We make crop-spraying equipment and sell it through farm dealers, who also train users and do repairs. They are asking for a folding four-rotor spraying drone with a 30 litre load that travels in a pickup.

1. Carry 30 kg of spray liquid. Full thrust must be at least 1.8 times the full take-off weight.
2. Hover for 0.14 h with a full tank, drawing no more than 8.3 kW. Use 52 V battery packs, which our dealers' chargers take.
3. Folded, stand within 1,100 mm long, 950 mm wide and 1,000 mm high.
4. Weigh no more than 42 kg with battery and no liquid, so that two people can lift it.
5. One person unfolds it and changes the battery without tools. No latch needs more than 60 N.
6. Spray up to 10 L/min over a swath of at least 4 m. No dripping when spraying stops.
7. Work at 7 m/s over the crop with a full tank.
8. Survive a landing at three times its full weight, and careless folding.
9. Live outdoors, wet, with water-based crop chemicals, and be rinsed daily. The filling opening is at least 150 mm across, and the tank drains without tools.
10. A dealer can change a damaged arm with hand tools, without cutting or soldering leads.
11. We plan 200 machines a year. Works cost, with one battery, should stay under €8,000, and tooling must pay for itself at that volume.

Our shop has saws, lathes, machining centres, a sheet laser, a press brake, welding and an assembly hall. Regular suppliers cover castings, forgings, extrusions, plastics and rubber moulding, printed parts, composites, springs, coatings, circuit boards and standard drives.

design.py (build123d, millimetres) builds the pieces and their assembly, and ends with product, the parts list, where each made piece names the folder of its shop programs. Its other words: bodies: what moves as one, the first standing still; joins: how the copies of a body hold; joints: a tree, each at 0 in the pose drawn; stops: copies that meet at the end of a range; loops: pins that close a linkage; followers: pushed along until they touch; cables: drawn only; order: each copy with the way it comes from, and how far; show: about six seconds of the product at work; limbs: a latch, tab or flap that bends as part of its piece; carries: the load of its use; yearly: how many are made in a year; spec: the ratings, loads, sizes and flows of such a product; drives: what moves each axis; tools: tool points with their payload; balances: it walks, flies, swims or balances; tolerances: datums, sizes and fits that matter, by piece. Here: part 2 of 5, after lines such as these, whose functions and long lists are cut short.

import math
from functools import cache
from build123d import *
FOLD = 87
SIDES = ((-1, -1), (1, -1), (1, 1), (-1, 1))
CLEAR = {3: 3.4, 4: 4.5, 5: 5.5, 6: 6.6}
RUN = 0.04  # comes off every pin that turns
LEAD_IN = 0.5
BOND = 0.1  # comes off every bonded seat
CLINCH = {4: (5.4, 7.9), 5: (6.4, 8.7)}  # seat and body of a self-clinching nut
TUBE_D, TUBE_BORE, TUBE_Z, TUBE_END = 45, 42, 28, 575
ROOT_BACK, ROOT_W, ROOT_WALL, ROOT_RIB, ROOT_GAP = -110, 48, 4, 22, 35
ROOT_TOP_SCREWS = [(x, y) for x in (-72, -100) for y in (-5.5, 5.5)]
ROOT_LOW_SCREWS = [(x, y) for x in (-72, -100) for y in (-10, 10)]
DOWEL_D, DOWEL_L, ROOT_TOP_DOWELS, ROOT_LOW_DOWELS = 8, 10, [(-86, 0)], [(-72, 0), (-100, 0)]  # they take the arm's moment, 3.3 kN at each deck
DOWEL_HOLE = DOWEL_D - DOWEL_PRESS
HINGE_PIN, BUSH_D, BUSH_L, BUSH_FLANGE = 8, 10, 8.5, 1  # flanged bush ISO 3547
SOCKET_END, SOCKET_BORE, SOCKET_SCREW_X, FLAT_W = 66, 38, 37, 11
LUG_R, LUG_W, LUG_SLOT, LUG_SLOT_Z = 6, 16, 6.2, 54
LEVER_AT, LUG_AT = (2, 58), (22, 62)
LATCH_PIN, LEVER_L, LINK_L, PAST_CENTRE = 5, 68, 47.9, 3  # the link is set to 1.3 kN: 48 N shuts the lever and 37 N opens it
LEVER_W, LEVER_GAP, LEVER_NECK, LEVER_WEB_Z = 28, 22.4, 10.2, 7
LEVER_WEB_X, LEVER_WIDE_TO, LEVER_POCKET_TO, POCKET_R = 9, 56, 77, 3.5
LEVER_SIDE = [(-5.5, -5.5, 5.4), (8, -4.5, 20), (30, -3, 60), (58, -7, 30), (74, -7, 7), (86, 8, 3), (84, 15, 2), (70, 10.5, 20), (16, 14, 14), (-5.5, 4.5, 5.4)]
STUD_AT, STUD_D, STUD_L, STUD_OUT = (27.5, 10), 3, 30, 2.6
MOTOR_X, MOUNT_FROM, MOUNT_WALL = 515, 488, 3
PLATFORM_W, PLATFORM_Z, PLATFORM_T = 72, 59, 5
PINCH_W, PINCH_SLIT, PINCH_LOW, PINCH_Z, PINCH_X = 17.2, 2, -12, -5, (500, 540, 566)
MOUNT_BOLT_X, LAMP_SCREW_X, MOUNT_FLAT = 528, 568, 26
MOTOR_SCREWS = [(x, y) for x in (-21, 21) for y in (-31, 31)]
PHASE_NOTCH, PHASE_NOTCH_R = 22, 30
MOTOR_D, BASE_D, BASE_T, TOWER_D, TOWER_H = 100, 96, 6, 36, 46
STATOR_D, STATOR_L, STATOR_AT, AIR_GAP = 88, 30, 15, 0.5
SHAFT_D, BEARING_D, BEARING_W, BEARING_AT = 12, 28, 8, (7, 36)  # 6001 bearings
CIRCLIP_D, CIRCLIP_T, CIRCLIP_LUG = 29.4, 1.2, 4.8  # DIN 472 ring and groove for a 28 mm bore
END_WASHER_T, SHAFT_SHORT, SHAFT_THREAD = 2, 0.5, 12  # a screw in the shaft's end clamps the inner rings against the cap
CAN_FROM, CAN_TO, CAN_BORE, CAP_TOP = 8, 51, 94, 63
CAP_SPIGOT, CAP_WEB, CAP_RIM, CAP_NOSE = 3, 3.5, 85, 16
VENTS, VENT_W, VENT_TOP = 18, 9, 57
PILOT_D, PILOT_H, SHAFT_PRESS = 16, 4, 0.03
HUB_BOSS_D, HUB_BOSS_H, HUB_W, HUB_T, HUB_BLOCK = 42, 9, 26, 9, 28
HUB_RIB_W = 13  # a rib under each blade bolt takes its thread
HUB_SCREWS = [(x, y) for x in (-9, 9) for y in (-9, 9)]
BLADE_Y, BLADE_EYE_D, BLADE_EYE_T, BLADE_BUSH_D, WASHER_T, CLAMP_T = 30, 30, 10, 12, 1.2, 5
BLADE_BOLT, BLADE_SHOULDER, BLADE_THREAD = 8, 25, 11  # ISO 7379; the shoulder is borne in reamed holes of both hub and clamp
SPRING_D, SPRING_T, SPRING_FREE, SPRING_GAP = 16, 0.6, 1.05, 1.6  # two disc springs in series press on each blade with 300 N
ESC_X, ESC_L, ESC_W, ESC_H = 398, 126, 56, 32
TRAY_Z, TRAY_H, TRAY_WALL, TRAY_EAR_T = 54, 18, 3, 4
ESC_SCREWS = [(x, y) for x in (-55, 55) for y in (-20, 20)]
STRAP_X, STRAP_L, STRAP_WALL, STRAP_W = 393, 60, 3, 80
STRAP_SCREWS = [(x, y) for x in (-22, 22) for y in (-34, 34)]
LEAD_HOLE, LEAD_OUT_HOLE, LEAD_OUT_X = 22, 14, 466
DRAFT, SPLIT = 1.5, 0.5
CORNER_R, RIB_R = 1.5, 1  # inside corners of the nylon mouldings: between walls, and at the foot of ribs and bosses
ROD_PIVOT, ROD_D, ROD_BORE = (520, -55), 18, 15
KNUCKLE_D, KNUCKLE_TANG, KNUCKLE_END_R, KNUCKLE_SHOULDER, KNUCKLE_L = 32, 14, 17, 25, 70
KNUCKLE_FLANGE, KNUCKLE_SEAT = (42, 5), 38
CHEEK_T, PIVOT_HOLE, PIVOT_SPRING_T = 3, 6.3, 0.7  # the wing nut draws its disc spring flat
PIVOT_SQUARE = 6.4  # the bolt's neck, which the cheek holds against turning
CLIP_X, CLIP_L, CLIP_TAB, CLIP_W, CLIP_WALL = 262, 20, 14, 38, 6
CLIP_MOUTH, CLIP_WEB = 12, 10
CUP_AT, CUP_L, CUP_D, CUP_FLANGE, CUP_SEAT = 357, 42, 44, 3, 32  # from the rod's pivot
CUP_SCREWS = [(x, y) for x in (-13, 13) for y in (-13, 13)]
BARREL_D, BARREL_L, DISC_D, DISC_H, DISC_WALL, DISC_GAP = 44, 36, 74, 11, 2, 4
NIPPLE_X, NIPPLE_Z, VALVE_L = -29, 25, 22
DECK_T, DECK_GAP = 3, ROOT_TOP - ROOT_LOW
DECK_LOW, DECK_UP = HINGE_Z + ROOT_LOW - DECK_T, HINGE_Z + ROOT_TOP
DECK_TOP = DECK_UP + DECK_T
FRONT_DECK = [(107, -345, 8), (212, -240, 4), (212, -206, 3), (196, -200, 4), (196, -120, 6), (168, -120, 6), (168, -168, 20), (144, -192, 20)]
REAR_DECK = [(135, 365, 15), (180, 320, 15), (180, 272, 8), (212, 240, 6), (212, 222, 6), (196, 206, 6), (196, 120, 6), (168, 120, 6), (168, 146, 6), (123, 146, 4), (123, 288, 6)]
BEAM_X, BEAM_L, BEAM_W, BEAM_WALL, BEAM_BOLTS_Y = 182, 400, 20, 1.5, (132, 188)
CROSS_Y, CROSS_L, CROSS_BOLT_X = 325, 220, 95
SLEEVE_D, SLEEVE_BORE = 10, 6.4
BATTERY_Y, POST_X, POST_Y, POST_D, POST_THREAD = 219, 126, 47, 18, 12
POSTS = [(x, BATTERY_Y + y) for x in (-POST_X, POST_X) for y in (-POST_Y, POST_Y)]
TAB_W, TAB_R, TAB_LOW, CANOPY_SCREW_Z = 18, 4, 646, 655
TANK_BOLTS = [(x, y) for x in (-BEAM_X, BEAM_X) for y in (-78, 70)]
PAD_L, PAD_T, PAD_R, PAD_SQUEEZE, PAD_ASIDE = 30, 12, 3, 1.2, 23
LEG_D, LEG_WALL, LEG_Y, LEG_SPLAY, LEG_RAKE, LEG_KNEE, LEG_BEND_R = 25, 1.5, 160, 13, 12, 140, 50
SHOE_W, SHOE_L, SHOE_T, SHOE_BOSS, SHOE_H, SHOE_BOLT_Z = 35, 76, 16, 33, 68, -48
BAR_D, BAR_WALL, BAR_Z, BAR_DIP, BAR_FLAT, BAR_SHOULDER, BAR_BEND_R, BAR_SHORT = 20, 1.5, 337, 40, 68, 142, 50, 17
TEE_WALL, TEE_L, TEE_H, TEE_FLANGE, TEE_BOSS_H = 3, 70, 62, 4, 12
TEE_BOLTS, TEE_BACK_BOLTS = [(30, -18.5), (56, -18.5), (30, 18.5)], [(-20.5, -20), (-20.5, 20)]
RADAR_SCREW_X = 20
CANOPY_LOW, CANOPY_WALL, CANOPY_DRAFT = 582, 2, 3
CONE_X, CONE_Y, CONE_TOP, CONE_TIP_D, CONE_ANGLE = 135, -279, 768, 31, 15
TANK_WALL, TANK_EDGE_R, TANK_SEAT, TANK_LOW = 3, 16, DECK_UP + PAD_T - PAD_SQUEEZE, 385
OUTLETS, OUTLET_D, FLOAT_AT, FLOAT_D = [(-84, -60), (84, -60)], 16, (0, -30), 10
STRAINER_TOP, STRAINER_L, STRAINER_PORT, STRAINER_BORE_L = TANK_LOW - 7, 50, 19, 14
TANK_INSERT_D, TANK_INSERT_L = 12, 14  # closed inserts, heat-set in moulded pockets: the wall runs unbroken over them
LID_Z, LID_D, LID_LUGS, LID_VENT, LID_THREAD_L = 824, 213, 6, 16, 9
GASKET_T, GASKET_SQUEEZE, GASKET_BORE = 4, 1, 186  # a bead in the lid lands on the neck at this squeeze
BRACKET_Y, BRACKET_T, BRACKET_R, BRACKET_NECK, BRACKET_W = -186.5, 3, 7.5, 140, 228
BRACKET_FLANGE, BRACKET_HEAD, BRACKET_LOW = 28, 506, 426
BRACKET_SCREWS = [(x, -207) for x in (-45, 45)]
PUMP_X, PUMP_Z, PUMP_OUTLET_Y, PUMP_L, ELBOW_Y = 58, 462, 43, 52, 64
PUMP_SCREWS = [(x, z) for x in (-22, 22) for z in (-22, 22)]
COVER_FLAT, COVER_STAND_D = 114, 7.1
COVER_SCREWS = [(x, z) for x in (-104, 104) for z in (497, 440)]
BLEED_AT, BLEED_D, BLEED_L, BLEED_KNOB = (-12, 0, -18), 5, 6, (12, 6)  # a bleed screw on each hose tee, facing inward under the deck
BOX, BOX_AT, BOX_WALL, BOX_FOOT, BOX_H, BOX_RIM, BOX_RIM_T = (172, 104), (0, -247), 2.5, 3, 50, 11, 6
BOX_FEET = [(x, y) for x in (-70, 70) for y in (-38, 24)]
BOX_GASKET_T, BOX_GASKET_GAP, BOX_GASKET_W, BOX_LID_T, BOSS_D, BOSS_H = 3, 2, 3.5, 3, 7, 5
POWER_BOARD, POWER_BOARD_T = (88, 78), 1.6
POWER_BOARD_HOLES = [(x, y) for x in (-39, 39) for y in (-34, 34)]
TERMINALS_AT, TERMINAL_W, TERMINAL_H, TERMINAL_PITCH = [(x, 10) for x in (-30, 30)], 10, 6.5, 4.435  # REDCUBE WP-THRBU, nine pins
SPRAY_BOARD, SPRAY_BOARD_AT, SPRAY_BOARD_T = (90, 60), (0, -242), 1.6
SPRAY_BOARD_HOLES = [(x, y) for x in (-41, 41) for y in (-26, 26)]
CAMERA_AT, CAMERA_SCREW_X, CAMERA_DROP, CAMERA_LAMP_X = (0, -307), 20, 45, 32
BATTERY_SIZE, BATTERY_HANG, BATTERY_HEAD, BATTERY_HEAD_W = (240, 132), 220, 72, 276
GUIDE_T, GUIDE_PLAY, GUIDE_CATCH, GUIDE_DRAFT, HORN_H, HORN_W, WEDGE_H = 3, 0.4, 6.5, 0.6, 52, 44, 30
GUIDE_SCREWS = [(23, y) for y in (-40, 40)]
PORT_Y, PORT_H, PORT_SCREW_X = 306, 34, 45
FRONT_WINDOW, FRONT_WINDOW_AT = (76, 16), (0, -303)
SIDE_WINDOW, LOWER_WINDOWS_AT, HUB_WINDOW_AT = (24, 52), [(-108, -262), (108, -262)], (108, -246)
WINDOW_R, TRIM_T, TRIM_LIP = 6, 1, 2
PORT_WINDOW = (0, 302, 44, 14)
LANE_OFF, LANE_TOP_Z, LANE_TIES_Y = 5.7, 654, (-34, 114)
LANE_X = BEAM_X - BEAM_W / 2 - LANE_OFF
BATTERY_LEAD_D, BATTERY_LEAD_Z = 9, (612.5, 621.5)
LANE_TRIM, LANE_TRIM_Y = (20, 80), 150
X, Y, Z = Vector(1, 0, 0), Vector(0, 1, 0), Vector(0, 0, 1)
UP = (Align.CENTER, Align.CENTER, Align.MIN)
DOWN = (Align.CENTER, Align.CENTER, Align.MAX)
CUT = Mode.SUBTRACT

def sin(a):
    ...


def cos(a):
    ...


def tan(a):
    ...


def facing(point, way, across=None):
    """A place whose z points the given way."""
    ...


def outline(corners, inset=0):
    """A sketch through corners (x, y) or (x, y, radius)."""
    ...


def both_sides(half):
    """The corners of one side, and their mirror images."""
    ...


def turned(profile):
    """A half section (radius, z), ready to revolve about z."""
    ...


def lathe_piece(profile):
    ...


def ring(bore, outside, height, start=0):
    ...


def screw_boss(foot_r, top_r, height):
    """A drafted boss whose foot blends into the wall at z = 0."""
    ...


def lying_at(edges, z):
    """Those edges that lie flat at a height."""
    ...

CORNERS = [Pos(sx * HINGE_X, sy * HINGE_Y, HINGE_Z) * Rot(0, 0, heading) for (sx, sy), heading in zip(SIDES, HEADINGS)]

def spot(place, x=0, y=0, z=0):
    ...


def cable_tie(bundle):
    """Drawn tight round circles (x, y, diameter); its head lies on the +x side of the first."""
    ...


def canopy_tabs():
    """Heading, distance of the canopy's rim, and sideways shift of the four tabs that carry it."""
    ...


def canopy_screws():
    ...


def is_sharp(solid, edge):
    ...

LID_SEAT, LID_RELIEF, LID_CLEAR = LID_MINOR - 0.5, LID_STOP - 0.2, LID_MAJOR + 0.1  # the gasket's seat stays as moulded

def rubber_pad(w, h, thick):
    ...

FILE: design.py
def pin_section(d, grip, groove, head):
    """A headed pin with a groove for an E-clip just past its grip."""
    r, far = (d - RUN) / 2, -grip - 0.2
    return [(0, far - 2.3), (r - 0.5, far - 2.3), (r, far - 1.5), (r, far - 0.8), (groove / 2, far - 0.8), (groove / 2, far), (r, far), (r, 0), (head / 2, 0), (head / 2, 1.5), (head / 2 - 0.5, 2), (0, 2)]


HINGE_PIN_SECTION = pin_section(HINGE_PIN, ROOT_W, 6, 12)
LEVER_PIN_SECTION = pin_section(LATCH_PIN, LEVER_W, 4, 9)
LINK_PIN_SECTION = pin_section(LATCH_PIN, LUG_W, 4, 9)


def make_hinge_pin():
    return lathe_piece(HINGE_PIN_SECTION)


def make_lever_pin():
    return lathe_piece(LEVER_PIN_SECTION)


def make_link_pin():
    return lathe_piece(LINK_PIN_SECTION)


def make_hinge_bush():
    return lathe_piece([(HINGE_PIN / 2, -BUSH_L), (BUSH_D / 2, -BUSH_L), (BUSH_D / 2, 0), (7.5, 0), (7.5, BUSH_FLANGE), (HINGE_PIN / 2, BUSH_FLANGE)])


def lever_pocket():
    """The hollow under the lever, in (x, y): wide for the lugs, narrow for the link's eye."""
    half = [(-12, LEVER_GAP / 2), (LEVER_WIDE_TO, LEVER_GAP / 2, POCKET_R), (LEVER_WIDE_TO, LEVER_NECK / 2, 2), (LEVER_POCKET_TO, LEVER_NECK / 2, POCKET_R)]
    return outline([*half, *[(c[0], -c[1], *c[2:]) for c in half[::-1]]])


def lever_fork():
    return outline([(-12, -LEVER_GAP / 2), (LEVER_WEB_X, -LEVER_GAP / 2, POCKET_R), (LEVER_WEB_X, LEVER_GAP / 2, POCKET_R), (-12, LEVER_GAP / 2)])


def make_latch_lever():
    with BuildPart() as lever:
        extrude(Plane.XZ * outline(LEVER_SIDE), amount=LEVER_W / 2, both=True)
        extrude(Plane.XY.offset(LEVER_WEB_Z) * lever_pocket(), amount=-20, mode=CUT)
        extrude(lever_fork(), amount=20, mode=CUT)
        with Locations([facing((x, 0, 0), Y) for x in (0, LEVER_L)]):
            Cylinder(LATCH_PIN / 2, 2 * LEVER_W, mode=CUT)
        with Locations(facing((STUD_AT[0], 0, STUD_AT[1]), Y)):
            Cylinder(STUD_D / 2, 2 * LEVER_W, mode=CUT)
    return lever.part


def eye_bolt(length):
    with BuildPart() as bolt:
        Cylinder(2.5, length, align=DOWN)
        with Locations(facing((0, 0, 0), Y)):
            Cylinder(6, 6)
            Cylinder((LATCH_PIN + RUN) / 2, 8, mode=CUT)
    return bolt.part


def latch_pose():
    """Lever and link with the arm hanging, in the root's plane."""
    lug = spot(Rot(0, FOLD, 0), LUG_AT[0], 0, LUG_AT[1])
    pivot = Vector(LEVER_AT[0], 0, LEVER_AT[1])
    span = lug - pivot
    droop = math.degrees(math.atan2(-span.Z, span.X) - math.acos((LEVER_L ** 2 + span.length ** 2 - LINK_L ** 2) / (2 * LEVER_L * span.length)))
    lever = Pos(pivot) * Rot(0, droop, 0)
    knee = spot(lever, LEVER_L)
    return lever, facing(knee, lug - knee, Y.cross(lug - knee))


# ---------------------------------------------------------------- motor mount and motor
def mount_section(slit=PINCH_SLIT):
    """The extrusion of the mount in (y, z): a slit sleeve with two pinch lugs below and the motor's platform above."""
    r, under = TUBE_D / 2 + MOUNT_WALL, PLATFORM_Z - PLATFORM_T
    with BuildSketch() as section:
        with Locations((0, TUBE_Z)):
            Circle(r)
            Rectangle(2 * MOUNT_FLAT, FLAT_W)
        add(outline(both_sides([(PINCH_W / 2, TUBE_Z), (PINCH_W / 2, PINCH_LOW, 1)])))
        add(outline(both_sides([(PLATFORM_W / 2, PLATFORM_Z), (PLATFORM_W / 2, under), (19, under, 3), (19, TUBE_Z)])))
        with Locations((0, TUBE_Z)):
            Circle(TUBE_D / 2, mode=CUT)
            if slit:
                Rectangle(slit, 60, align=(Align.CENTER, Align.MAX), mode=CUT)
    return section.sketch


def make_motor_mount():
    with BuildPart() as mount:
        extrude(Plane.YZ.offset(MOUNT_FROM) * mount_section(), amount=TUBE_END - MOUNT_FROM)
        with BuildSketch(Plane.XY.offset(PLATFORM_Z - PLATFORM_T - 0.3)):
            with Locations((MOTOR_X, 0)):
                Rectangle(200, 200)
                Circle(BASE_D / 2, mode=CUT)
        extrude(amount=10, mode=CUT)
        with Locations([(MOTOR_X + x, y, PLATFORM_Z) for x, y in MOTOR_SCREWS]):
            Cylinder(CLEAR[4] / 2, 3 * PLATFORM_T, mode=CUT)
        for x, z, d in [(MOUNT_BOLT_X, TUBE_Z, CLEAR[4]), (LAMP_SCREW_X, TUBE_Z, CLEAR[3]), *[(x, PINCH_Z, CLEAR[4]) for x in PINCH_X]]:
            with Locations(facing((x, 0, z), Y)):
                Cylinder(d / 2, PLATFORM_W, mode=CUT)
    return mount.part


BEARING_TOP, CLIP_LOW = BEARING_AT[1] + BEARING_W, BEARING_AT[0] - CIRCLIP_T - 0.1
BASE_OUTSIDE = [(BASE_D / 2 - 0.5, 0), (BASE_D / 2, 0.5), (BASE_D / 2, BASE_T), (21, BASE_T), (21, STATOR_AT), ((TOWER_D - BOND / 2) / 2, STATOR_AT),
                ((TOWER_D - BOND / 2) / 2, TOWER_H - 0.6), (TOWER_D / 2 - 0.6, TOWER_H)]
BASE_INSIDE = [(12, TOWER_H), (12, BEARING_TOP), (BEARING_D / 2, BEARING_TOP), (BEARING_D / 2, BEARING_AT[0]), (CIRCLIP_D / 2, BEARING_AT[0]), (CIRCLIP_D / 2, CLIP_LOW),
               (BEARING_D / 2, CLIP_LOW), (BEARING_D / 2, 0.6), (BEARING_D / 2 + 0.6, 0)]
BASE_VENTS = [(0, -34), (0, 34)]  # cooling air comes in here


def make_motor_base():
    with BuildPart() as base:
        revolve(turned(BASE_OUTSIDE + BASE_INSIDE), Axis.Z)
        for places, d in ((MOTOR_SCREWS, 4), (BASE_VENTS, 16)):
            with Locations(places):
                Cylinder(d / 2, 3 * BASE_T, mode=CUT)
        with BuildSketch():
            with Locations((-PHASE_NOTCH_R - 15, 0)):
                RectangleRounded(30, PHASE_NOTCH, 5.5)
        extrude(amount=BASE_T, mode=CUT)
    return base.part


def make_bearing_outer():
    r = BEARING_D / 2
    return lathe_piece([(8.75, 0.3), (11.6, 0.3), (11.6, 0), (r, 0), (r, BEARING_W), (11.6, BEARING_W), (11.6, BEARING_W - 0.3), (8.75, BEARING_W - 0.3)])


SPACER_L = BEARING_AT[1] - BEARING_AT[0] - BEARING_W
SPACER_SECTION = [(12.5, 0), (BEARING_D / 2 - 0.05, 0), (BEARING_D / 2 - 0.05, SPACER_L), (12.5, SPACER_L)]


def make_bearing_spacer():
    return lathe_piece(SPACER_SECTION)


INNER_SPACER_SECTION = [(SHAFT_D / 2 + 0.1, 0), (CAP_NOSE / 2, 0), (CAP_NOSE / 2, 3), (12.3, 3), (12.3, 5), (CAP_NOSE / 2, 5), (CAP_NOSE / 2, SPACER_L), (SHAFT_D / 2 + 0.1, SPACER_L)]


def make_inner_spacer():
    """It backs the upper inner ring while the shaft is pressed in; its collar keeps it in line until then."""
    return lathe_piece(INNER_SPACER_SECTION)


def make_stator():
    """Wound stator, 24 teeth, on its own hub."""
    with BuildPart() as stator:
        with BuildSketch():
            Circle(STATOR_D / 2)
            with PolarLocations(STATOR_D / 2, 24):
                Rectangle(6, 2.5, mode=CUT)
            with PolarLocations(24.5, 6):
                Circle(3.5, mode=CUT)
            Circle(TOWER_D / 2, mode=CUT)
        extrude(amount=STATOR_L)
        revolve(turned([(30, -5, 3), (40.5, -5, 3), (40.5, STATOR_L + 5, 3), (30, STATOR_L + 5, 3)]), Axis.Z)
    return stator.part


def make_magnet_ring():
    """Steel can with 28 magnets."""
    with BuildPart() as can:
        add(ring(CAN_BORE, MOTOR_D, CAN_TO - CAN_FROM, CAN_FROM))
        with BuildSketch(Plane.XY.offset(STATOR_AT)):
            Circle(CAN_BORE / 2 + 1)
            Circle(STATOR_D / 2 + AIR_GAP, mode=CUT)
            with PolarLocations(STATOR_D / 2, 28):
                Rectangle(5.5, 1.5, mode=CUT)
        extrude(amount=STATOR_L)
    return can.part


CAP_LOW, CAP_BOSS = CAN_TO - CAP_SPIGOT, TOWER_D
CAP_SECTION = [(SHAFT_D / 2, BEARING_TOP), (CAP_NOSE / 2, BEARING_TOP), (CAP_NOSE / 2, CAP_LOW), ((CAN_BORE - BOND / 2) / 2 - 0.5, CAP_LOW), ((CAN_BORE - BOND / 2) / 2, CAP_LOW + 0.5),
               ((CAN_BORE - BOND / 2) / 2, CAN_TO), (MOTOR_D / 2, CAN_TO), (MOTOR_D / 2, CAP_TOP - 3), (MOTOR_D / 2 - 3, CAP_TOP), (SHAFT_D / 2 + 0.4, CAP_TOP), (SHAFT_D / 2, CAP_TOP - 0.4)]


def make_rotor_cap():
    """Its slotted rim is the motor's fan."""
    with BuildPart() as cap:
        revolve(turned(CAP_SECTION), Axis.Z)
        add(ring(CAP_BOSS, CAP_RIM, CAP_TOP - CAP_WEB - CAP_LOW, CAP_LOW), mode=CUT)
        with BuildSketch(Plane.XY.offset(CAP_LOW)):
            with PolarLocations(CAN_BORE / 2 - 1, VENTS):
                Rectangle(14, VENT_W)
        extrude(amount=VENT_TOP - CAP_LOW, mode=CUT)
        with Locations([(*p, CAP_TOP) for p in HUB_SCREWS]):
            Cylinder(2, CAP_TOP - CAP_LOW, align=DOWN, mode=CUT)
    return cap.part


SHAFT_FOOT = BEARING_AT[0] + SHAFT_SHORT
SHAFT_SECTION = [(0, SHAFT_FOOT), (SHAFT_D / 2 - LEAD_IN, SHAFT_FOOT), (SHAFT_D / 2, SHAFT_FOOT + LEAD_IN),
                 (SHAFT_D / 2, BEARING_TOP + 1), ((SHAFT_D + SHAFT_PRESS) / 2, BEARING_TOP + 2), ((SHAFT_D + SHAFT_PRESS) / 2, CAP_TOP), ((PILOT_D - RUN) / 2, CAP_TOP),
                 ((PILOT_D - RUN) / 2, CAP_TOP + PILOT_H - 0.5), (PILOT_D / 2 - 0.5, CAP_TOP + PILOT_H), (0, CAP_TOP + PILOT_H)]


def make_motor_shaft():
    with BuildPart() as shaft:
        revolve(turned(SHAFT_SECTION), Axis.Z)
        with Locations((0, 0, SHAFT_FOOT)):
            Cylinder(2.5, SHAFT_THREAD, align=UP, mode=CUT)
            Cylinder(2.1, SHAFT_THREAD + 3, align=UP, mode=CUT)
    return shaft.part


HUB_TOP = HUB_BOSS_H + HUB_T
HUB_GAP = BLADE_EYE_T + 2 * WASHER_T + SPRING_GAP
EYE_Z = WASHER_T + BLADE_EYE_T / 2  # above the hub's seat
SHOULDER_SEAT = HUB_TOP + HUB_GAP + CLAMP_T + 0.1 - BLADE_SHOULDER  # the bolt is drawn tight on this floor, with its head just clear of the clamp


def hub_outline():
    with BuildSketch() as plan:
        SlotCenterToCenter(2 * BLADE_Y, HUB_W, rotation=90)
        Circle(HUB_BOSS_D / 2)
        fillet([v for v in plan.vertices() if abs(abs(v.X) - HUB_W / 2) < 0.01 and abs(v.Y) < HUB_BOSS_D / 2], 9)
    return plan.sketch


def hub_foot():
    with BuildSketch() as plan:
        SlotCenterToCenter(2 * BLADE_Y, HUB_RIB_W, rotation=90)
        Circle(HUB_BOSS_D / 2 - 1)
        fillet([v for v in plan.vertices() if abs(abs(v.X) - HUB_RIB_W / 2) < 0.01 and abs(v.Y) < HUB_BOSS_D / 2], 7)
    return plan.sketch


def make_prop_hub():
    with BuildPart() as hub:
        extrude(hub_foot(), amount=HUB_BOSS_H)
        extrude(Plane.XY.offset(HUB_BOSS_H) * hub_outline(), amount=HUB_T)
        with BuildSketch(Plane.XY.offset(HUB_TOP)):
            RectangleRounded(HUB_BLOCK, HUB_BLOCK, 5)
        extrude(amount=HUB_GAP)
        Cylinder(PILOT_D / 2, 80, mode=CUT)
        with Locations(HUB_SCREWS):
            Cylinder(CLEAR[4] / 2, 80, mode=CUT)
        with Locations([(0, side * BLADE_Y, SHOULDER_SEAT) for side in (-1, 1)]):
            Cylinder(3, 80, mode=CUT)
            Cylinder(BLADE_BOLT / 2, BLADE_SHOULDER, align=UP, mode=CUT)
    return hub.part


def make_prop_clamp():
    with BuildPart() as clamp:
        extrude(hub_outline(), amount=CLAMP_T)
        with Locations(HUB_SCREWS):
            Cylinder(CLEAR[4] / 2, 20, mode=CUT)
        with Locations((0, -BLADE_Y), (0, BLADE_Y)):
            Cylinder(BLADE_BOLT / 2, 20, mode=CUT)
    return clamp.part


def make_tip_lamp():
    with BuildPart() as lamp:
        revolve(turned([(0, -14), ((TUBE_BORE - 0.4) / 2, -14), ((TUBE_BORE - 0.4) / 2, 0), (TUBE_D / 2, 0), (TUBE_D / 2, 2), (18, 2), (16, 20, 11), (0, 20)]), Axis.Z)
        with Locations([facing((0, side * TUBE_BORE / 2, LAMP_SCREW_X - TUBE_END), Y) for side in (-1, 1)]):
            Cylinder(1.5, 18, mode=CUT)
    return lamp.part


def make_whip_antenna():
    """Its foot is a flat eye that goes under a pinch screw."""
    with BuildPart() as antenna:
        extrude(Plane.XZ * outline([(-6, 6, 5), (6, 6, 5), (6, -20), (-6, -20)]), amount=3)
        with Locations((0, -1.5, -14)):
            Cylinder(6, 22, align=DOWN)
            Cylinder(4, 128, align=DOWN)
        with Locations((0, -1.5, -142)):
            Sphere(4)
        with Locations(facing((0, 0, 0), Y)):
            Cylinder(CLEAR[4] / 2, 10, mode=CUT)
    return antenna.part


# ---------------------------------------------------------------- motor controller
def make_motor_controller():
    with BuildPart() as esc:
        with BuildSketch():
            RectangleRounded(ESC_L, ESC_W, 5)
        extrude(amount=ESC_H)
        with Locations([(-ESC_L / 2 + 18 + 5 * k, 0, ESC_H) for k in range(13)]):
            Box(3, ESC_W + 2, 14, align=DOWN, mode=CUT)
        with Locations([(x * 1.1, y * 1.2, ESC_H) for x, y in ESC_SCREWS]):
            Box(20, 17, ESC_H - 10, align=DOWN, mode=CUT)
        with Locations((ESC_L / 2, 0, ESC_H)):
            Box(70, ESC_W + 2, 8, align=DOWN, mode=CUT)
        with Locations(ESC_SCREWS):
            Cylinder(1.7, 40, mode=CUT)
        with Locations([(38, y, 0) for y in (-8, 0, 8)] + [(-8, y, 0) for y in (-4, 4)]):
            Cylinder(3.5, 3, align=DOWN)
    return esc.part


def tray_plan(inset=0):
    return outline([(sx * ESC_L / 2, sy * ESC_W / 2, 5) for sx, sy in SIDES], inset)


def make_controller_tray():
    """Moulded tray under the controller; two ribs sit on the tube, and the leads come up through its floor."""
    shift, axis = STRAP_X - ESC_X, TUBE_Z - TRAY_Z
    with BuildPart() as tray:
        extrude(tray_plan(), amount=TRAY_H, taper=1)
        with BuildSketch():
            with Locations([(shift + x, 0) for x, y in STRAP_SCREWS if y > 0]):
                RectangleRounded(14, STRAP_W - 1, 2)
        extrude(amount=TRAY_EAR_T, taper=DRAFT)
        fillet([e for e in lying_at(tray.edges(), TRAY_EAR_T) if abs(e.center().Y) < ESC_W / 2], CORNER_R)
        extrude(Plane.XY.offset(TRAY_H) * tray_plan(TRAY_WALL - 0.4), amount=TRAY_WALL - TRAY_H, taper=1, mode=CUT)
        fillet(lying_at(tray.edges(), TRAY_WALL), CORNER_R)
        with Locations([(*p, TRAY_WALL) for p in ESC_SCREWS]):
            add(screw_boss(3.65, 3.4, TRAY_H - TRAY_WALL))
        with Locations([(*p, TRAY_H) for p in ESC_SCREWS]):
            Cone(1.1, 1.22, TRAY_H - 4, align=DOWN, mode=CUT)
        with BuildSketch():
            with Locations((-45, 0), (40, 0)):
                Rectangle(3, 36)
        extrude(amount=-10, taper=1)
        fillet(lying_at(tray.edges(Select.LAST), 0), RIB_R)
        with Locations(facing((0, 0, axis), X)):
            Cylinder(TUBE_D / 2, ESC_L, mode=CUT)
        with Locations([(shift + x, y, 0) for x, y in STRAP_SCREWS]):
            Cylinder(CLEAR[4] / 2, 20, mode=CUT)
        with Locations((shift, 0, 0)):
            Cylinder(LEAD_HOLE / 2 + 1, 8, mode=CUT)
        extrude(Plane.YZ.offset(ESC_L / 2) * tray_notch(), amount=5, both=True, mode=CUT)
    return tray.part


def tray_notch():
    return outline(both_sides([(14, TRAY_H + 1), (13, 6, 2)]))


STRAP_TOP = TRAY_Z - TUBE_Z - SPLIT  # the gap that the screws draw on


def strap_hollow(r):
    return outline(both_sides([(r / cos(3) + 60 * tan(3), 60), (r / cos(3) - r * tan(3), -r, r - 0.01)]))


def make_controller_strap():
    with BuildPart() as strap:
        extrude(Plane.YZ * strap_hollow(TUBE_D / 2 + STRAP_WALL), amount=STRAP_L, both=True)
        with Locations((0, 0, STRAP_TOP)):
            Box(2 * STRAP_L, 2 * STRAP_W, TRAY_EAR_T, align=DOWN)
        extrude(Plane.XY.offset(STRAP_TOP) * outline([(sx * STRAP_L / 2, sy * STRAP_W / 2, 5) for sx, sy in SIDES]), amount=-60, taper=DRAFT, mode=Mode.INTERSECT)
        extrude(Plane.YZ * strap_hollow(TUBE_D / 2), amount=STRAP_L, both=True, mode=CUT)
        with Locations([(*p, STRAP_TOP) for p in STRAP_SCREWS]):
            Cylinder(CLEAR[4] / 2, 3 * TRAY_EAR_T, mode=CUT)
    return strap.part


# ---------------------------------------------------------------- spray rod; z runs from the pivot to the disc
def make_rod_cheek():
    """About the rod's pivot, in (x, z) of the arm. The nose stops the lowered rod."""
    top, nose = 2 - ROD_PIVOT[1], math.sqrt((KNUCKLE_D / 2) ** 2 - (PINCH_W / 2) ** 2)
    with BuildPart() as cheek:
        extrude(outline([(-28, top, 5), (28, top, 5), (28, 0, 30), (nose + 9, -34, 3), (nose, -34, 2), (nose, -19, 2), (-20, -19, 19), (-20, 20, 10), (-28, 32, 10)]), amount=CHEEK_T)
        Box(PIVOT_SQUARE + 0.2, PIVOT_SQUARE + 0.2, 10, mode=CUT)
        with Locations([(x - ROD_PIVOT[0], PINCH_Z - ROD_PIVOT[1]) for x in PINCH_X[:2]]):
            Cylinder(CLEAR[4] / 2, 10, mode=CUT)
    return cheek.part


FLANGE_FROM = KNUCKLE_L - KNUCKLE_FLANGE[1]
KNUCKLE_SECTION = [(0, -KNUCKLE_END_R - 0.5), (KNUCKLE_D / 2, -KNUCKLE_END_R - 0.5), (KNUCKLE_D / 2, FLANGE_FROM),
                   (KNUCKLE_FLANGE[0] / 2, FLANGE_FROM), (KNUCKLE_FLANGE[0] / 2, KNUCKLE_L - 1), (KNUCKLE_FLANGE[0] / 2 - 1, KNUCKLE_L), (0, KNUCKLE_L)]


def make_rod_knuckle():
    with BuildPart() as knuckle:
        revolve(turned(KNUCKLE_SECTION), Axis.Z)
        with BuildSketch(Plane.XZ):
            Rectangle(60, 30, align=(Align.CENTER, Align.MAX))
            Circle(KNUCKLE_END_R, mode=CUT)
        extrude(amount=KNUCKLE_D, both=True, mode=CUT)
        with Locations([(0, side * (KNUCKLE_TANG / 2 + 10), KNUCKLE_SHOULDER) for side in (-1, 1)]):
            Box(60, 20, 60, align=DOWN, mode=CUT)
        with Locations(facing((0, 0, 0), Y)):
            Cylinder(PIVOT_HOLE / 2, KNUCKLE_D, mode=CUT)
        with Locations((0, 0, KNUCKLE_L)):
            Cylinder((ROD_D + BOND) / 2, KNUCKLE_SEAT, align=DOWN, mode=CUT)
    return knuckle.part


ROD_FROM, ROD_TO = KNUCKLE_L - KNUCKLE_SEAT, CUP_AT - CUP_L + CUP_SEAT
CUP_SECTION = [(ROD_D / 2 + BOND / 2, -CUP_L), (11.5, -CUP_L), (14.5, -CUP_FLANGE), (CUP_D / 2, -CUP_FLANGE), (CUP_D / 2, 0), (ROD_BORE / 2, 0), (ROD_BORE / 2, CUP_SEAT - CUP_L),
               (ROD_D / 2 + BOND / 2, CUP_SEAT - CUP_L)]


def make_atomiser_cup():
    with BuildPart() as cup:
        revolve(turned(CUP_SECTION), Axis.Z)
        with Locations(CUP_SCREWS):
            Cylinder(CLEAR[3] / 2, 3 * CUP_FLANGE, mode=CUT)
    return cup.part


def make_atomiser_barrel():
    """Sealed motor barrel; the liquid enters by the nipple and leaves round the shaft."""
    r = BARREL_D / 2
    with BuildPart() as barrel:
        revolve(turned([(0, 0), (r, 0), (r, 5), (r - 0.7, 5), (r - 0.7, 6), (r, 6), (r, BARREL_L - 9), (r - 3, BARREL_L - 8), (r - 3, BARREL_L - 2), (12, BARREL_L), (4.1, BARREL_L), (4.1, 10), (0, 10)]), Axis.Z)
        with Locations(facing((-r + 4, 0, BARREL_L - 6), -X)):
            Cylinder(3.5, 14, align=UP)
        with Locations((NIPPLE_X, 0, NIPPLE_Z)):
            Cylinder(4.5, 9, align=UP)
            Cylinder(3, 7, align=UP, mode=CUT)
        with Locations((-r * 0.8, -r * 0.8, 7)):
            Cylinder(4, 12, align=UP)  # gland of the lead
        with Locations(CUP_SCREWS):
            Cylinder(1.5, 8, align=UP, mode=CUT)
    return barrel.part


def make_drip_valve():
    """It opens at 0.3 bar, five times the tank's head. Its orifice takes 1 bar at 2.5 L/min, and so shares the flow evenly between the four."""
    with BuildPart() as valve:
        revolve(turned([(0, -VALVE_L), (4.6, -VALVE_L), (4.6, 0), (3, 0), (3, 5.5), (0, 5.5)]), Axis.Z)
        with BuildSketch():
            RegularPolygon(5.5, 6, major_radius=False)
        extrude(amount=-13)
        Cylinder(1.2, 3 * VALVE_L, mode=CUT)
    return valve.part


def make_atomiser_shaft():
    seat = BARREL_L + DISC_GAP
    with BuildPart() as shaft:
        revolve(turned([(0, 10.2), (4, 10.2), (4, BARREL_L + 0.3), (6, BARREL_L + 0.3), (6, seat), (2.5, seat), (2.5, seat + 11), (0, seat + 11)]), Axis.Z)
        with Locations((0, 0, seat)):
            Box(8, 5, 3, align=UP)  # flats that drive the disc
    return shaft.part


DISC_SECTION = [(0, 0), (22, 0, 4), (DISC_D / 2, DISC_H - 3), (DISC_D / 2, DISC_H), (DISC_D / 2 - 1.5, DISC_H), (DISC_D / 2 - 2, DISC_H - 2.2), (21.5, DISC_WALL, 3), (8, DISC_WALL), (7, 3.5), (0, 3.5)]


def make_atomiser_disc():
    with BuildPart() as disc:
        revolve(turned(DISC_SECTION), Axis.Z)
        with Locations((0, 0, 0)):
            Box(8.2, 5.2, 10, mode=CUT)
        with PolarLocations(14, 6):
            Cylinder(2, 10, mode=CUT)
    return disc.part


def make_rod_clip():
    """Rubber fork on the arm's underside, about the tube's axis; y points to the rod. The band goes round its tab."""
    reach, r, w = TUBE_Z - ROD_PIVOT[1], TUBE_D / 2, CLIP_W / 2
    with BuildPart() as clip:
        with BuildSketch():
            add(outline(both_sides([(w, 8), (w, reach + 16, 3), (10, reach + 16, 1), (CLIP_MOUTH / 2, reach + 9, 1), (CLIP_MOUTH / 2, reach)])))
            add(outline(both_sides([(w - CLIP_WALL, r + 5, 3), (w - CLIP_WALL, reach - ROD_D / 2 - CLIP_WEB, 3)])), mode=CUT)
            with Locations((0, reach)):
                Circle(ROD_D / 2, mode=CUT)
        extrude(amount=CLIP_L)
        with BuildSketch():
            with Locations((0, 1.5)):
                Circle(r + 1.5)
            with Locations((0, 10)):
                Rectangle(CLIP_W - 6, 60, align=(Align.CENTER, Align.MIN), mode=Mode.INTERSECT)
        extrude(amount=-CLIP_TAB)
        Cylinder(r, 4 * CLIP_L, mode=CUT)
    return clip.part


# ---------------------------------------------------------------- frame
def plan_of(place, points):
    return [tuple(spot(place, *p))[:2] for p in points]


def deck_holes(end, upper):
    """(x, y, diameter) of the holes that both decks of one end of the frame need; end is -1 in front."""
    roots = [p for corner in (CORNERS[:2] if end < 0 else CORNERS[2:]) for p in plan_of(corner, ROOT_TOP_SCREWS if upper else ROOT_LOW_SCREWS)]
    bolts = [(side * BEAM_X, end * y) for side in (-1, 1) for y in BEAM_BOLTS_Y] + [(side * CROSS_BOLT_X, end * CROSS_Y) for side in (-1, 1)]
    return [(*p, CLEAR[5]) for p in roots + (POSTS if end > 0 else [])] + [(*p, CLEAR[6]) for p in bolts]


def deck_dowels(end, upper):
    return [(*p, DOWEL_HOLE) for corner in (CORNERS[:2] if end < 0 else CORNERS[2:]) for p in plan_of(corner, ROOT_TOP_DOWELS if upper else ROOT_LOW_DOWELS)]


def shifted(at, places):
    return [(at[0] + x, at[1] + y) for x, y in places]


GUIDES = [Pos(side * POST_X, BATTERY_Y, DECK_TOP) * Rot(0, 0, 90 - 90 * side) for side in (-1, 1)]
GUIDE_NUTS = [p for guide in GUIDES for p in plan_of(guide, GUIDE_SCREWS)]
# Holes that are drilled or reamed: the clinch nuts' seats and the dowels'
LOWER_FRONT_SEATS = [(*p, CLINCH[4][0]) for p in BRACKET_SCREWS] + deck_dowels(-1, False)
UPPER_FRONT_SEATS = [(side * CONE_X, CONE_Y, CLINCH[5][0]) for side in (-1, 1)] + deck_dowels(-1, True)
LOWER_REAR_SEATS = deck_dowels(1, False)
UPPER_REAR_SEATS = [(*p, CLINCH[4][0]) for p in GUIDE_NUTS] + deck_dowels(1, True)


def deck_plan(corners, holes, windows=(), tongues=()):
    with BuildSketch() as plan:
        add(outline(both_sides(corners)))
        if tongues:
            with Locations(tongues):
                Circle(POST_D / 2 - 1)
        for x, y, d in holes:
            with Locations((x, y)):
                Circle(d / 2, mode=CUT)
        for x, y, w, h in windows:
            with Locations((x, y)):
                RectangleRounded(w, h, WINDOW_R, mode=CUT)
    return plan.sketch


def lower_front_plan():
    holes = [(*p, CLEAR[4]) for p in shifted(BOX_AT, BOX_FEET)] + [(side * CAMERA_SCREW_X, CAMERA_AT[1], CLEAR[4]) for side in (-1, 1)]
    return deck_plan(FRONT_DECK, deck_holes(-1, False) + holes + LOWER_FRONT_SEATS, [(*p, *SIDE_WINDOW) for p in LOWER_WINDOWS_AT])


def upper_front_plan():
    return deck_plan(FRONT_DECK, deck_holes(-1, True) + UPPER_FRONT_SEATS, [(*FRONT_WINDOW_AT, *FRONT_WINDOW), (*HUB_WINDOW_AT, *SIDE_WINDOW)])


def plate(plan):
    with BuildPart() as piece:
        extrude(plan, amount=DECK_T, dir=Z)
    return piece.part


def make_lower_front_deck():
    return plate(lower_front_plan())


def tab_bend(rim):
    """How far out a tab's bend begins, so that its face lies on the canopy's inside."""
    outer = TAB_R + DECK_T
    return rim - (DECK_TOP - outer - CANOPY_LOW) * tan(CANOPY_DRAFT) - (CANOPY_WALL + outer) / cos(CANOPY_DRAFT)


TAB_L = DECK_UP - TAB_R - TAB_LOW

def make_upper_front_deck():
    with BuildPart() as deck:
        extrude(upper_front_plan(), amount=DECK_T, dir=Z)
        for heading, rim, aside in canopy_tabs():
            with BuildSketch(Plane(Rot(0, 0, heading) * facing((tab_bend(rim), aside, -TAB_R), -Y, X))):
                Circle(TAB_R + DECK_T)
                Circle(TAB_R, mode=CUT)
                Polygon((0, 0), (20 * cos(CANOPY_DRAFT), 20 * sin(CANOPY_DRAFT)), (20, 20), (0, 20), align=None, mode=Mode.INTERSECT)
                with Locations((0, TAB_R)):
                    Rectangle(6, DECK_T, align=(Align.MAX, Align.MIN))
                with Locations(Rot(0, 0, CANOPY_DRAFT) * Pos(TAB_R, 0)):
                    Rectangle(DECK_T, TAB_L, align=(Align.MIN, Align.MAX))
            extrude(amount=TAB_W / 2, both=True)
        with Locations([Pos(0, 0, -DECK_UP) * place for place in canopy_screws()]):
            Cylinder(CLINCH[4][0] / 2, 14, mode=CUT)
    return deck.part


def make_lower_rear_deck():
    return plate(deck_plan(REAR_DECK, deck_holes(1, False) + LOWER_REAR_SEATS, tongues=POSTS))


def make_upper_rear_deck():
    return plate(deck_plan(REAR_DECK, deck_holes(1, True) + UPPER_REAR_SEATS + [(side * PORT_SCREW_X, PORT_Y - 5, CLEAR[4]) for side in (-1, 1)], [PORT_WINDOW], POSTS))


def beam(length, bolts, plain=()):
    """Box tube along x. A sleeve drops through the upper wall at each bolt and stands on the lower one."""
    with BuildPart() as piece:
        with BuildSketch(Plane.YZ):
            RectangleRounded(BEAM_W, DECK_GAP, 2)
            RectangleRounded(BEAM_W - 2 * BEAM_WALL, DECK_GAP - 2 * BEAM_WALL, 2 - BEAM_WALL, mode=CUT)
        extrude(amount=length / 2, both=True)
        with Locations([(x, 0) for x in (*bolts, *plain)]):
            Cylinder(CLEAR[6] / 2, 2 * DECK_GAP, mode=CUT)
        with Locations([(x, 0) for x in (*bolts, *plain)]):
            Cylinder(SLEEVE_D / 2 + 0.1, DECK_GAP, align=UP, mode=CUT)
    return piece.part


SIDE_BEAM_BOLTS = [end * y for end in (-1, 1) for y in BEAM_BOLTS_Y] + [y for x, y in TANK_BOLTS if x > 0]
CROSS_BEAM_BOLTS = [-CROSS_BOLT_X, CROSS_BOLT_X]


def make_side_beam():
    return beam(BEAM_L, SIDE_BEAM_BOLTS)


def make_cross_beam():
    return beam(CROSS_L, CROSS_BEAM_BOLTS)


def make_lane_tie():
    """Round a side beam and the leads beside it, which lie to -x."""
    x, y, lane, middle = BEAM_W / 2 - 2, DECK_GAP / 2 - 2, LANE_X - BEAM_X, DECK_UP - DECK_GAP / 2
    leads = [(lane, LANE_TOP_Z - middle, 3), *[(lane, z - middle, BATTERY_LEAD_D) for z in BATTERY_LEAD_Z[::-1]]]
    return cable_tie([(x, -y, 4), (x, y, 4), (-x, y, 4), *leads, (-x, -y, 4)])


def lane_trim(corners, end):
    """Rubber angle on the edge of a lower deck, under the battery's leads; end is -1 in front."""
    deck = outline(both_sides(corners))
    outside, lip = offset(deck, TRIM_T), offset(deck, -TRIM_LIP)
    with BuildPart() as piece:
        for z, thick, inside in ((0, DECK_T, deck), (DECK_T, TRIM_T, lip)):
            with BuildSketch(Plane.XY.offset(z)):
                add(outside)
                add(inside, mode=CUT)
                with Locations((BEAM_W / 2 - BEAM_X, end * LANE_TRIM_Y)):
                    Rectangle(*LANE_TRIM, align=(Align.MIN, Align.CENTER), mode=Mode.INTERSECT)
            extrude(amount=thick)
    return piece.part


def make_beam_sleeve():
    return ring(SLEEVE_BORE, SLEEVE_D, DECK_GAP - BEAM_WALL)


TANK_SPACER_L = TANK_SEAT - (DECK_UP - DECK_GAP + BEAM_WALL)


def make_tank_spacer():
    """It reaches from the beam's lower wall to the tank's insert, and so sets the squeeze of the pads."""
    return ring(SLEEVE_BORE, SLEEVE_D, TANK_SPACER_L)


POST_SECTION = [(0, 0), (POST_D / 2 - 0.5, 0), (POST_D / 2, 0.5), (POST_D / 2, DECK_GAP - 0.5), (POST_D / 2 - 0.5, DECK_GAP), (0, DECK_GAP)]


def make_battery_post():
    with BuildPart() as post:
        revolve(turned(POST_SECTION), Axis.Z)
        with Locations((0, 0, 0), (0, 0, DECK_GAP)):
            Cylinder(2.5, 2 * POST_THREAD, mode=CUT)
            Cylinder(2.1, 2 * POST_THREAD + 6, mode=CUT)
    return post.part


def make_battery_guide():
    """About the middle of one side's posts. Two ribbed horns centre the pack fore and aft; then two hollow wedges enter its grooves and centre it sideways."""
    end, wall, r = BATTERY_SIZE[1] / 2 + GUIDE_PLAY, BATTERY_HEAD_W / 2 - POST_X + 1.5, POST_D / 2
    back, outer = end + GUIDE_CATCH + GUIDE_T - 0.5, wall + GUIDE_T
    foot = outline([(-3, 1 - back), (GUIDE_SCREWS[0][0] + 6, 1 - back, 12), (GUIDE_SCREWS[0][0] + 6, back - 1, 12), (-3, back - 1)])
    with BuildPart() as walls:
        for side in (-1, 1):
            with BuildSketch() as horn:
                with Locations((outer - HORN_W / 2, side * (end + back) / 2)):
                    Rectangle(HORN_W, back - end)
                    fillet(horn.vertices().group_by(Axis((0, 0, 0), Y * side))[-1], CORNER_R + GUIDE_T)
                    with Locations((0, -side * GUIDE_T)):
                        with GridLocations((HORN_W - GUIDE_T) / 2, 1, 2, 1):
                            RectangleRounded((HORN_W - 3 * GUIDE_T) / 2, back - end, CORNER_R, mode=CUT)
            extrude(amount=HORN_H, taper=GUIDE_DRAFT)
        extrude(Plane.YZ * outline(both_sides([(end + GUIDE_CATCH, HORN_H), (end, 14)])), amount=HORN_W, both=True, mode=CUT)
        with BuildSketch():
            with Locations((wall + GUIDE_T / 2, 0)):
                Rectangle(GUIDE_T, 2 * (back - CORNER_R - GUIDE_T))
        extrude(amount=WEDGE_H, taper=GUIDE_DRAFT)
    with BuildPart() as guide:
        add(walls)
        Box(4 * back, 4 * back, GUIDE_T, align=UP)
        fillet([e for e in lying_at(guide.edges(), GUIDE_T) if e.length < 3 * back], CORNER_R)
        extrude(foot, amount=GUIDE_T + 2 * CORNER_R, taper=DRAFT, mode=Mode.INTERSECT)
        add(walls)
        for inset, mode in ((0, Mode.ADD), (GUIDE_T - 0.3, CUT)):
            with BuildPart(mode=mode):
                with Locations((0, -POST_Y), (0, POST_Y)):
                    Cone(r - inset, r - inset - WEDGE_H * tan(GUIDE_DRAFT), WEDGE_H - inset, align=UP)
                extrude(Plane.XZ * outline([(inset - r - 1, GUIDE_T), (inset, WEDGE_H), (inset - r - 1, WEDGE_H)]), amount=back, both=True, mode=CUT)
        with Locations(GUIDE_SCREWS):
            Cylinder(CLEAR[4] / 2, 3 * GUIDE_T, mode=CUT)
    return guide.part


def make_tank_pad():
    return rubber_pad(BEAM_W, PAD_L, PAD_T)


# ---------------------------------------------------------------- landing gear
def shoe_top():
    """The face under the deck, in the shoe's own frame, whose z runs up the leg."""
    return Rot(0, LEG_SPLAY, 0)


SHOE_BOLTS = [y - LEG_Y for y in BEAM_BOLTS_Y]


def shoe_pad():
    with BuildSketch() as pad:
        SlotOverall(SHOE_L, SHOE_W, rotation=90)
    return pad.sketch


def shoe_boss():
    """Round, with flats for the cross bolt's head and nut."""
    with BuildSketch() as boss:
        Circle(SHOE_BOSS / 2)
        Rectangle(SHOE_BOSS - 2, SHOE_BOSS, mode=Mode.INTERSECT)
    return boss.sketch


def make_leg_shoe():
    with BuildPart() as shoe:
        extrude(Plane.XY.offset(-SHOE_T) * shoe_pad(), amount=SHOE_T + 10)
        split(bisect_by=Plane(shoe_top()), keep=Keep.BOTTOM)
        extrude(Plane.XY.offset(-SHOE_H) * shoe_boss(), amount=SHOE_H - SHOE_T)
        with Locations((0, 0, -SHOE_H)):
            Cylinder(LEG_D / 2 + 0.1, SHOE_H - SHOE_T, align=UP, mode=CUT)
        with Locations([shoe_top() * Pos(0, y, 0) for y in SHOE_BOLTS]):
            Cylinder(3, 3 * SHOE_T, mode=CUT)
        with Locations(facing((0, 0, SHOE_BOLT_Z), X)):
            Cylinder(CLEAR[5] / 2, 2 * SHOE_BOSS, mode=CUT)
    return shoe.part


SKID_DROP = (DECK_LOW - LEG_D / 2) / cos(LEG_SPLAY)
SKID_Y = LEG_Y + (SKID_DROP - LEG_KNEE) * tan(LEG_RAKE)
LEG_PATH = [(-LEG_Y, -SHOE_T), (-LEG_Y, -LEG_KNEE), (-SKID_Y, -SKID_DROP), (SKID_Y, -SKID_DROP), (LEG_Y, -LEG_KNEE), (LEG_Y, -SHOE_T)]


def bent_tube(plane, corners, radius, d, wall):
    with BuildPart() as tube:
        with BuildLine(plane) as path:
            FilletPolyline(*corners, radius=radius)
        with BuildSketch(Plane(origin=path.line @ 0, z_dir=path.line % 0)):
            Circle(d / 2)
            Circle(d / 2 - wall, mode=CUT)
        sweep(path=path.line)
    return tube.part


def make_landing_frame():
    with BuildPart() as frame:
        add(bent_tube(Plane.YZ, LEG_PATH, LEG_BEND_R, LEG_D, LEG_WALL))
        with Locations([facing((0, end * LEG_Y, SHOE_BOLT_Z), X) for end in (-1, 1)]):
            Cylinder(CLEAR[5] / 2, 2 * LEG_D, mode=CUT)
    return frame.part


BAR_DROP = (DECK_LOW - BAR_Z) / cos(LEG_SPLAY)
BAR_X, BAR_Y = BEAM_X + BAR_DROP * sin(LEG_SPLAY), LEG_Y + (BAR_DROP - LEG_KNEE) * tan(LEG_RAKE)
BAR_PATH = both_sides([(-BAR_FLAT, -BAR_DIP), (-BAR_SHOULDER, 0), (BAR_SHORT - BAR_X, 0)])
BAR_PATH = [*BAR_PATH[2::-1], *BAR_PATH[:2:-1]]
TEE_SKEW = math.degrees(math.asin(sin(LEG_SPLAY) * cos(LEG_RAKE)))


TEE_HOLES = TEE_BOLTS + [tuple(spot(Rot(0, 0, -TEE_SKEW), *p))[:2] for p in TEE_BACK_BOLTS]


def make_crossbar():
    with BuildPart() as bar:
        add(bent_tube(Plane.XZ, BAR_PATH, BAR_BEND_R, BAR_D, BAR_WALL))
        with Locations([(side * RADAR_SCREW_X, 0, -BAR_DIP) for side in (-1, 1)]):
            Cylinder(CLEAR[4] / 2, 2 * BAR_D, mode=CUT)
    return bar.part


def tee_tubes(hand, extra=0, length=2 * TEE_L):
    """Leg and crossbar where they meet, about the leg's axis; x runs along the bar, y up."""
    with BuildPart() as tubes:
        with Locations(facing((0, 0, 0), (sin(TEE_SKEW), hand * cos(TEE_SKEW), 0))):
            Cylinder(LEG_D / 2 + extra, length)
        with Locations(facing((0, 0, 0), X)):
            Cylinder(BAR_D / 2 + extra, length, align=UP)
    return tubes.part


def tee_half():
    front, back, h = LEG_D / 2 + TEE_WALL + 2, 27, TEE_H / 2
    leg = [tuple(spot(Rot(0, 0, -TEE_SKEW), x, y))[:2] for x, y in ((front, h), (-back, h), (-back, -h), (front, -h))]
    corners = [(*leg[0], 3), (*leg[1], 3), (*leg[2], 3), (*leg[3], 3), (26, -26, 8), (TEE_L - 5, -26, 6), (TEE_L, -16, 3), (TEE_L, 15, 3), (48, 15, 6), (38, 26, 6)]
    with BuildPart() as half:
        add(tee_tubes(1, TEE_WALL))
        Box(6 * TEE_L, 6 * TEE_L, 2 * (SPLIT + TEE_FLANGE))
        fillet([e for e in half.edges() if e.center().Z > 0 and min((e @ t).length for t in (0, 0.5, 1)) < TEE_H and is_sharp(half.part, e)], CORNER_R)
        extrude(Plane.XY.offset(SPLIT) * outline(corners), amount=20, taper=DRAFT, mode=Mode.INTERSECT)
        add(tee_tubes(1), mode=CUT)
    return half.part


def make_tee_clamp_left():
    with BuildPart() as half:
        add(tee_half())
        with Locations(TEE_HOLES):
            Cylinder(CLEAR[4] / 2, 20, mode=CUT)
    return half.part


def make_tee_clamp_right():
    """The mirrored half, with bosses for thread-forming screws."""
    with BuildPart() as half:
        add(mirror(tee_half(), Plane.XZ, mode=Mode.PRIVATE))
        with Locations([(x, -y, SPLIT) for x, y in TEE_HOLES]):
            with Locations((0, 0, TEE_FLANGE)):
                add(screw_boss(4.4, 4.25, TEE_BOSS_H - TEE_FLANGE))
            Cone(1.6, 1.7, TEE_BOSS_H, align=UP, mode=CUT)
    return half.part


# ---------------------------------------------------------------- spray system
def bracket_face():
    """The upright part of the pump bracket in (x, z), up to its bend."""
    w, neck = BRACKET_W / 2 - 2, BRACKET_NECK / 2
    with BuildSketch() as face:
        add(outline(both_sides([(neck, DECK_LOW - BRACKET_T - BRACKET_R), (neck, BRACKET_HEAD, 8), (w, BRACKET_HEAD, 5), (w, BRACKET_LOW, 5)])))
        with Locations(COVER_SCREWS):
            Circle(COVER_STAND_D / 2, mode=CUT)
        with Locations([(side * PUMP_X + x, PUMP_Z + z) for side in (-1, 1) for x, z in PUMP_SCREWS]):
            Circle(CLEAR[4] / 2, mode=CUT)
        with Locations((0, 530)):
            RectangleRounded(60, 30, 10, mode=CUT)
    return face.sketch


def make_pump_bracket():
    outer, front = BRACKET_R + BRACKET_T, BRACKET_Y - BRACKET_FLANGE
    with BuildPart() as bracket:
        extrude(Plane.XZ.offset(-BRACKET_Y) * bracket_face(), amount=BRACKET_T)
        with BuildSketch(Plane.YZ):
            with Locations((BRACKET_Y - outer, DECK_LOW - outer)):
                Circle(outer)
                Circle(BRACKET_R, mode=CUT)
                Rectangle(outer, outer, align=Align.MIN, mode=Mode.INTERSECT)
            with Locations((front, DECK_LOW)):
                Rectangle(BRACKET_FLANGE - outer, BRACKET_T, align=(Align.MIN, Align.MAX))
        extrude(amount=BRACKET_NECK / 2, both=True)
        with Locations([(*p, DECK_LOW) for p in BRACKET_SCREWS]):
            Cylinder(CLEAR[4] / 2, 3 * BRACKET_T, mode=CUT)
    return bracket.part


def make_pump():
    """Foot on y = 0, then motor and impeller head. The inlet lies on the axis, so that one pump serves either side; the outlet points to -x."""
    with BuildPart() as pump:
        with BuildSketch(Plane.XZ):
            RectangleRounded(56, 56, 8)
        extrude(amount=-12)
        with Locations(facing((0, 0, 0), Y)):
            add(lathe_piece([(0, 12), (25, 12), (25, 34), (27, 34), (27, PUMP_L, 3), (6, PUMP_L), (6, PUMP_L + 10), (0, PUMP_L + 10)]))
        with Locations(facing((0, PUMP_OUTLET_Y, 0), -X)):
            Cylinder(6, 38, align=UP)
        with Locations([facing((x, 0, z), Y) for x, z in PUMP_SCREWS]):
            Cylinder(2, 10, align=UP, mode=CUT)
    return pump.part


def make_inlet_elbow():
    """Push-in elbow on a pump's inlet; the hose comes from below."""
    with BuildPart() as elbow:
        with Locations(facing((0, PUMP_L + 2, 0), Y)):
            Cylinder(8, 18, align=UP)
        with Locations((0, ELBOW_Y, 0)):
            Cylinder(7.5, 22, align=DOWN)
        with Locations(facing((0, PUMP_L, 0), Y)):
            Cylinder(6, 10, align=UP, mode=CUT)
    return elbow.part


def make_flow_meter():
    with BuildPart() as meter:
        with BuildSketch(Plane.XZ):
            RectangleRounded(25, 25, 4, rotation=45)
        extrude(amount=18)
        with Locations(facing((0, -10, 4), X)):
            Cylinder(6, 44)
            Cylinder(4, 64)
        with Locations((0, -10, 4)):
            Cylinder(5, 14, align=UP)
        with Locations([facing((x, 0, 0), -Y) for x in (-10, 10)]):
            Cylinder(1.5, 7, align=UP, mode=CUT)
    return meter.part


def make_pump_tee():
    """Push-in tee over the two pumps' outlets; the branch points up."""
    with BuildPart() as tee:
        with Locations(facing((0, 0, 0), X)):
            Cylinder(8, 56)
        Cylinder(6.5, 20, align=UP)
        with Locations([facing((side * (PUMP_X - 38), 0, 0), X * side) for side in (-1, 1)]):
            Cylinder(6, 10, align=UP, mode=CUT)
    return tee.part


def make_hose_tee():
    """Push-in tee with a foot; the run lies along y, the branch points down and has a boss for the bleed screw."""
    with BuildPart() as tee:
        Box(12, 20, 6, align=DOWN)
        with Locations(facing((0, 0, -8), Y)):
            Cylinder(6.5, 34)
        with Locations((0, 0, -8)):
            Cylinder(6.5, 17, align=DOWN)
        with Locations(facing(BLEED_AT, -X)):
            Cylinder(BLEED_D, -BLEED_AT[0], align=DOWN)
            Cylinder(BLEED_D / 2, BLEED_L + 1.5, align=DOWN, mode=CUT)
    return tee.part


def make_bleed_screw():
    """Its head seals on the tee's boss; a turn back by hand lets the air out through a slot in its shank."""
    across, high = BLEED_KNOB
    with BuildPart() as piece:
        revolve(turned([(0, -BLEED_L), (BLEED_D / 2, -BLEED_L), (BLEED_D / 2, 0), (across / 2, 0), (across / 2, high, 1), (0, high)]), Axis.Z)
        with PolarLocations(across / 2, 12):
            Cylinder(0.6, high, align=UP, mode=CUT)
        Box(BLEED_D, 0.8, BLEED_L, align=(Align.MIN, Align.CENTER, Align.MAX), mode=CUT)
    return piece.part


def make_damping_pad():
    with BuildPart() as pad:
        with BuildSketch():
            RectangleRounded(44, 66, 4)
        extrude(amount=3)
    return pad.part


def make_tank_outlet():
    """Bulkhead nipple; its low flange seals on the tank's floor at z = 0, so that the tank drains."""
    return lathe_piece([(5.5, -22), (OUTLET_D / 2, -22), (OUTLET_D / 2, 0), (15, 0), (15, 1), (13, 2), (5.5, 2)])


def make_strainer():
    """It hangs under the tank; the bowl with the mesh unscrews by hand, which also drains the tank."""
    with BuildPart() as strainer:
        revolve(turned([(OUTLET_D / 2, 0), (12, 0), (12, -10), (15, -10), (15, -26), (17, -26), (17, -32), (15, -32), (14, -STRAINER_L, 8), (0, -STRAINER_L), (0, -STRAINER_BORE_L), (OUTLET_D / 2, -STRAINER_BORE_L)]), Axis.Z)
        with Locations(facing((0, -10, -STRAINER_PORT), -Y)):
            Cylinder(6, 16, align=UP)
    return strainer.part


def make_level_switch():
    return lathe_piece([(0, -16), (FLOAT_D / 2, -16), (FLOAT_D / 2, 0), (10, 0), (10, 4), (4, 4), (4, 12), (13, 12, 3), (13, 38, 3), (4, 38), (4, 50), (0, 50)])


def make_tank_insert():
    """Closed at the top; its knurl and waist key it in the wall and are drawn plain."""
    r = TANK_INSERT_D / 2
    return lathe_piece([(3, 0), (r, 0), (r, TANK_INSERT_L, 1), (0, TANK_INSERT_L), (0, TANK_INSERT_L - 1.5), (3, TANK_INSERT_L - 1.5)])


def make_lid_gasket():
    return ring(GASKET_BORE, 2 * LID_SEAT + 0.4, GASKET_T)


def make_breather():
    return lathe_piece([(0, -10), (LID_VENT / 2, -10), (LID_VENT / 2, 0), (12, 0), (12, 16, 2), (0, 16)])


# ---------------------------------------------------------------- electrics
def board(size, holes, thick):
    with BuildPart() as piece:
        with BuildSketch():
            RectangleRounded(*size, 3)
            with Locations(holes):
                Circle(1.6, mode=CUT)
        extrude(amount=thick)
    return piece.part


def make_power_board():
    with BuildPart() as piece:
        add(board(POWER_BOARD, POWER_BOARD_HOLES, POWER_BOARD_T))
        with Locations([(x, pole * y) for pole in (-1, 1) for x, y in TERMINALS_AT]):
            with GridLocations(TERMINAL_PITCH, TERMINAL_PITCH, 3, 3):
                Cylinder(1.85 / 2, 3 * POWER_BOARD_T, mode=CUT)
    return piece.part


def make_spray_board():
    return board(SPRAY_BOARD, SPRAY_BOARD_HOLES, SPRAY_BOARD_T)


BOX_FLOOR, BOX_LID_Z = BOX_FOOT + BOX_WALL, BOX_H + BOX_GASKET_GAP
POWER_BOARD_Z, SPRAY_BOARD_Z = BOX_FLOOR + BOSS_H, BOX_LID_Z - BOSS_H
BUS_Z = POWER_BOARD_Z + POWER_BOARD_T + TERMINAL_H
SPRAY_BOSSES = shifted((0, SPRAY_BOARD_AT[1] - BOX_AT[1]), SPRAY_BOARD_HOLES)


def box_plan(inset=0):
    return outline([(sx * BOX[0] / 2, sy * BOX[1] / 2, 13) for sx, sy in SIDES], inset)
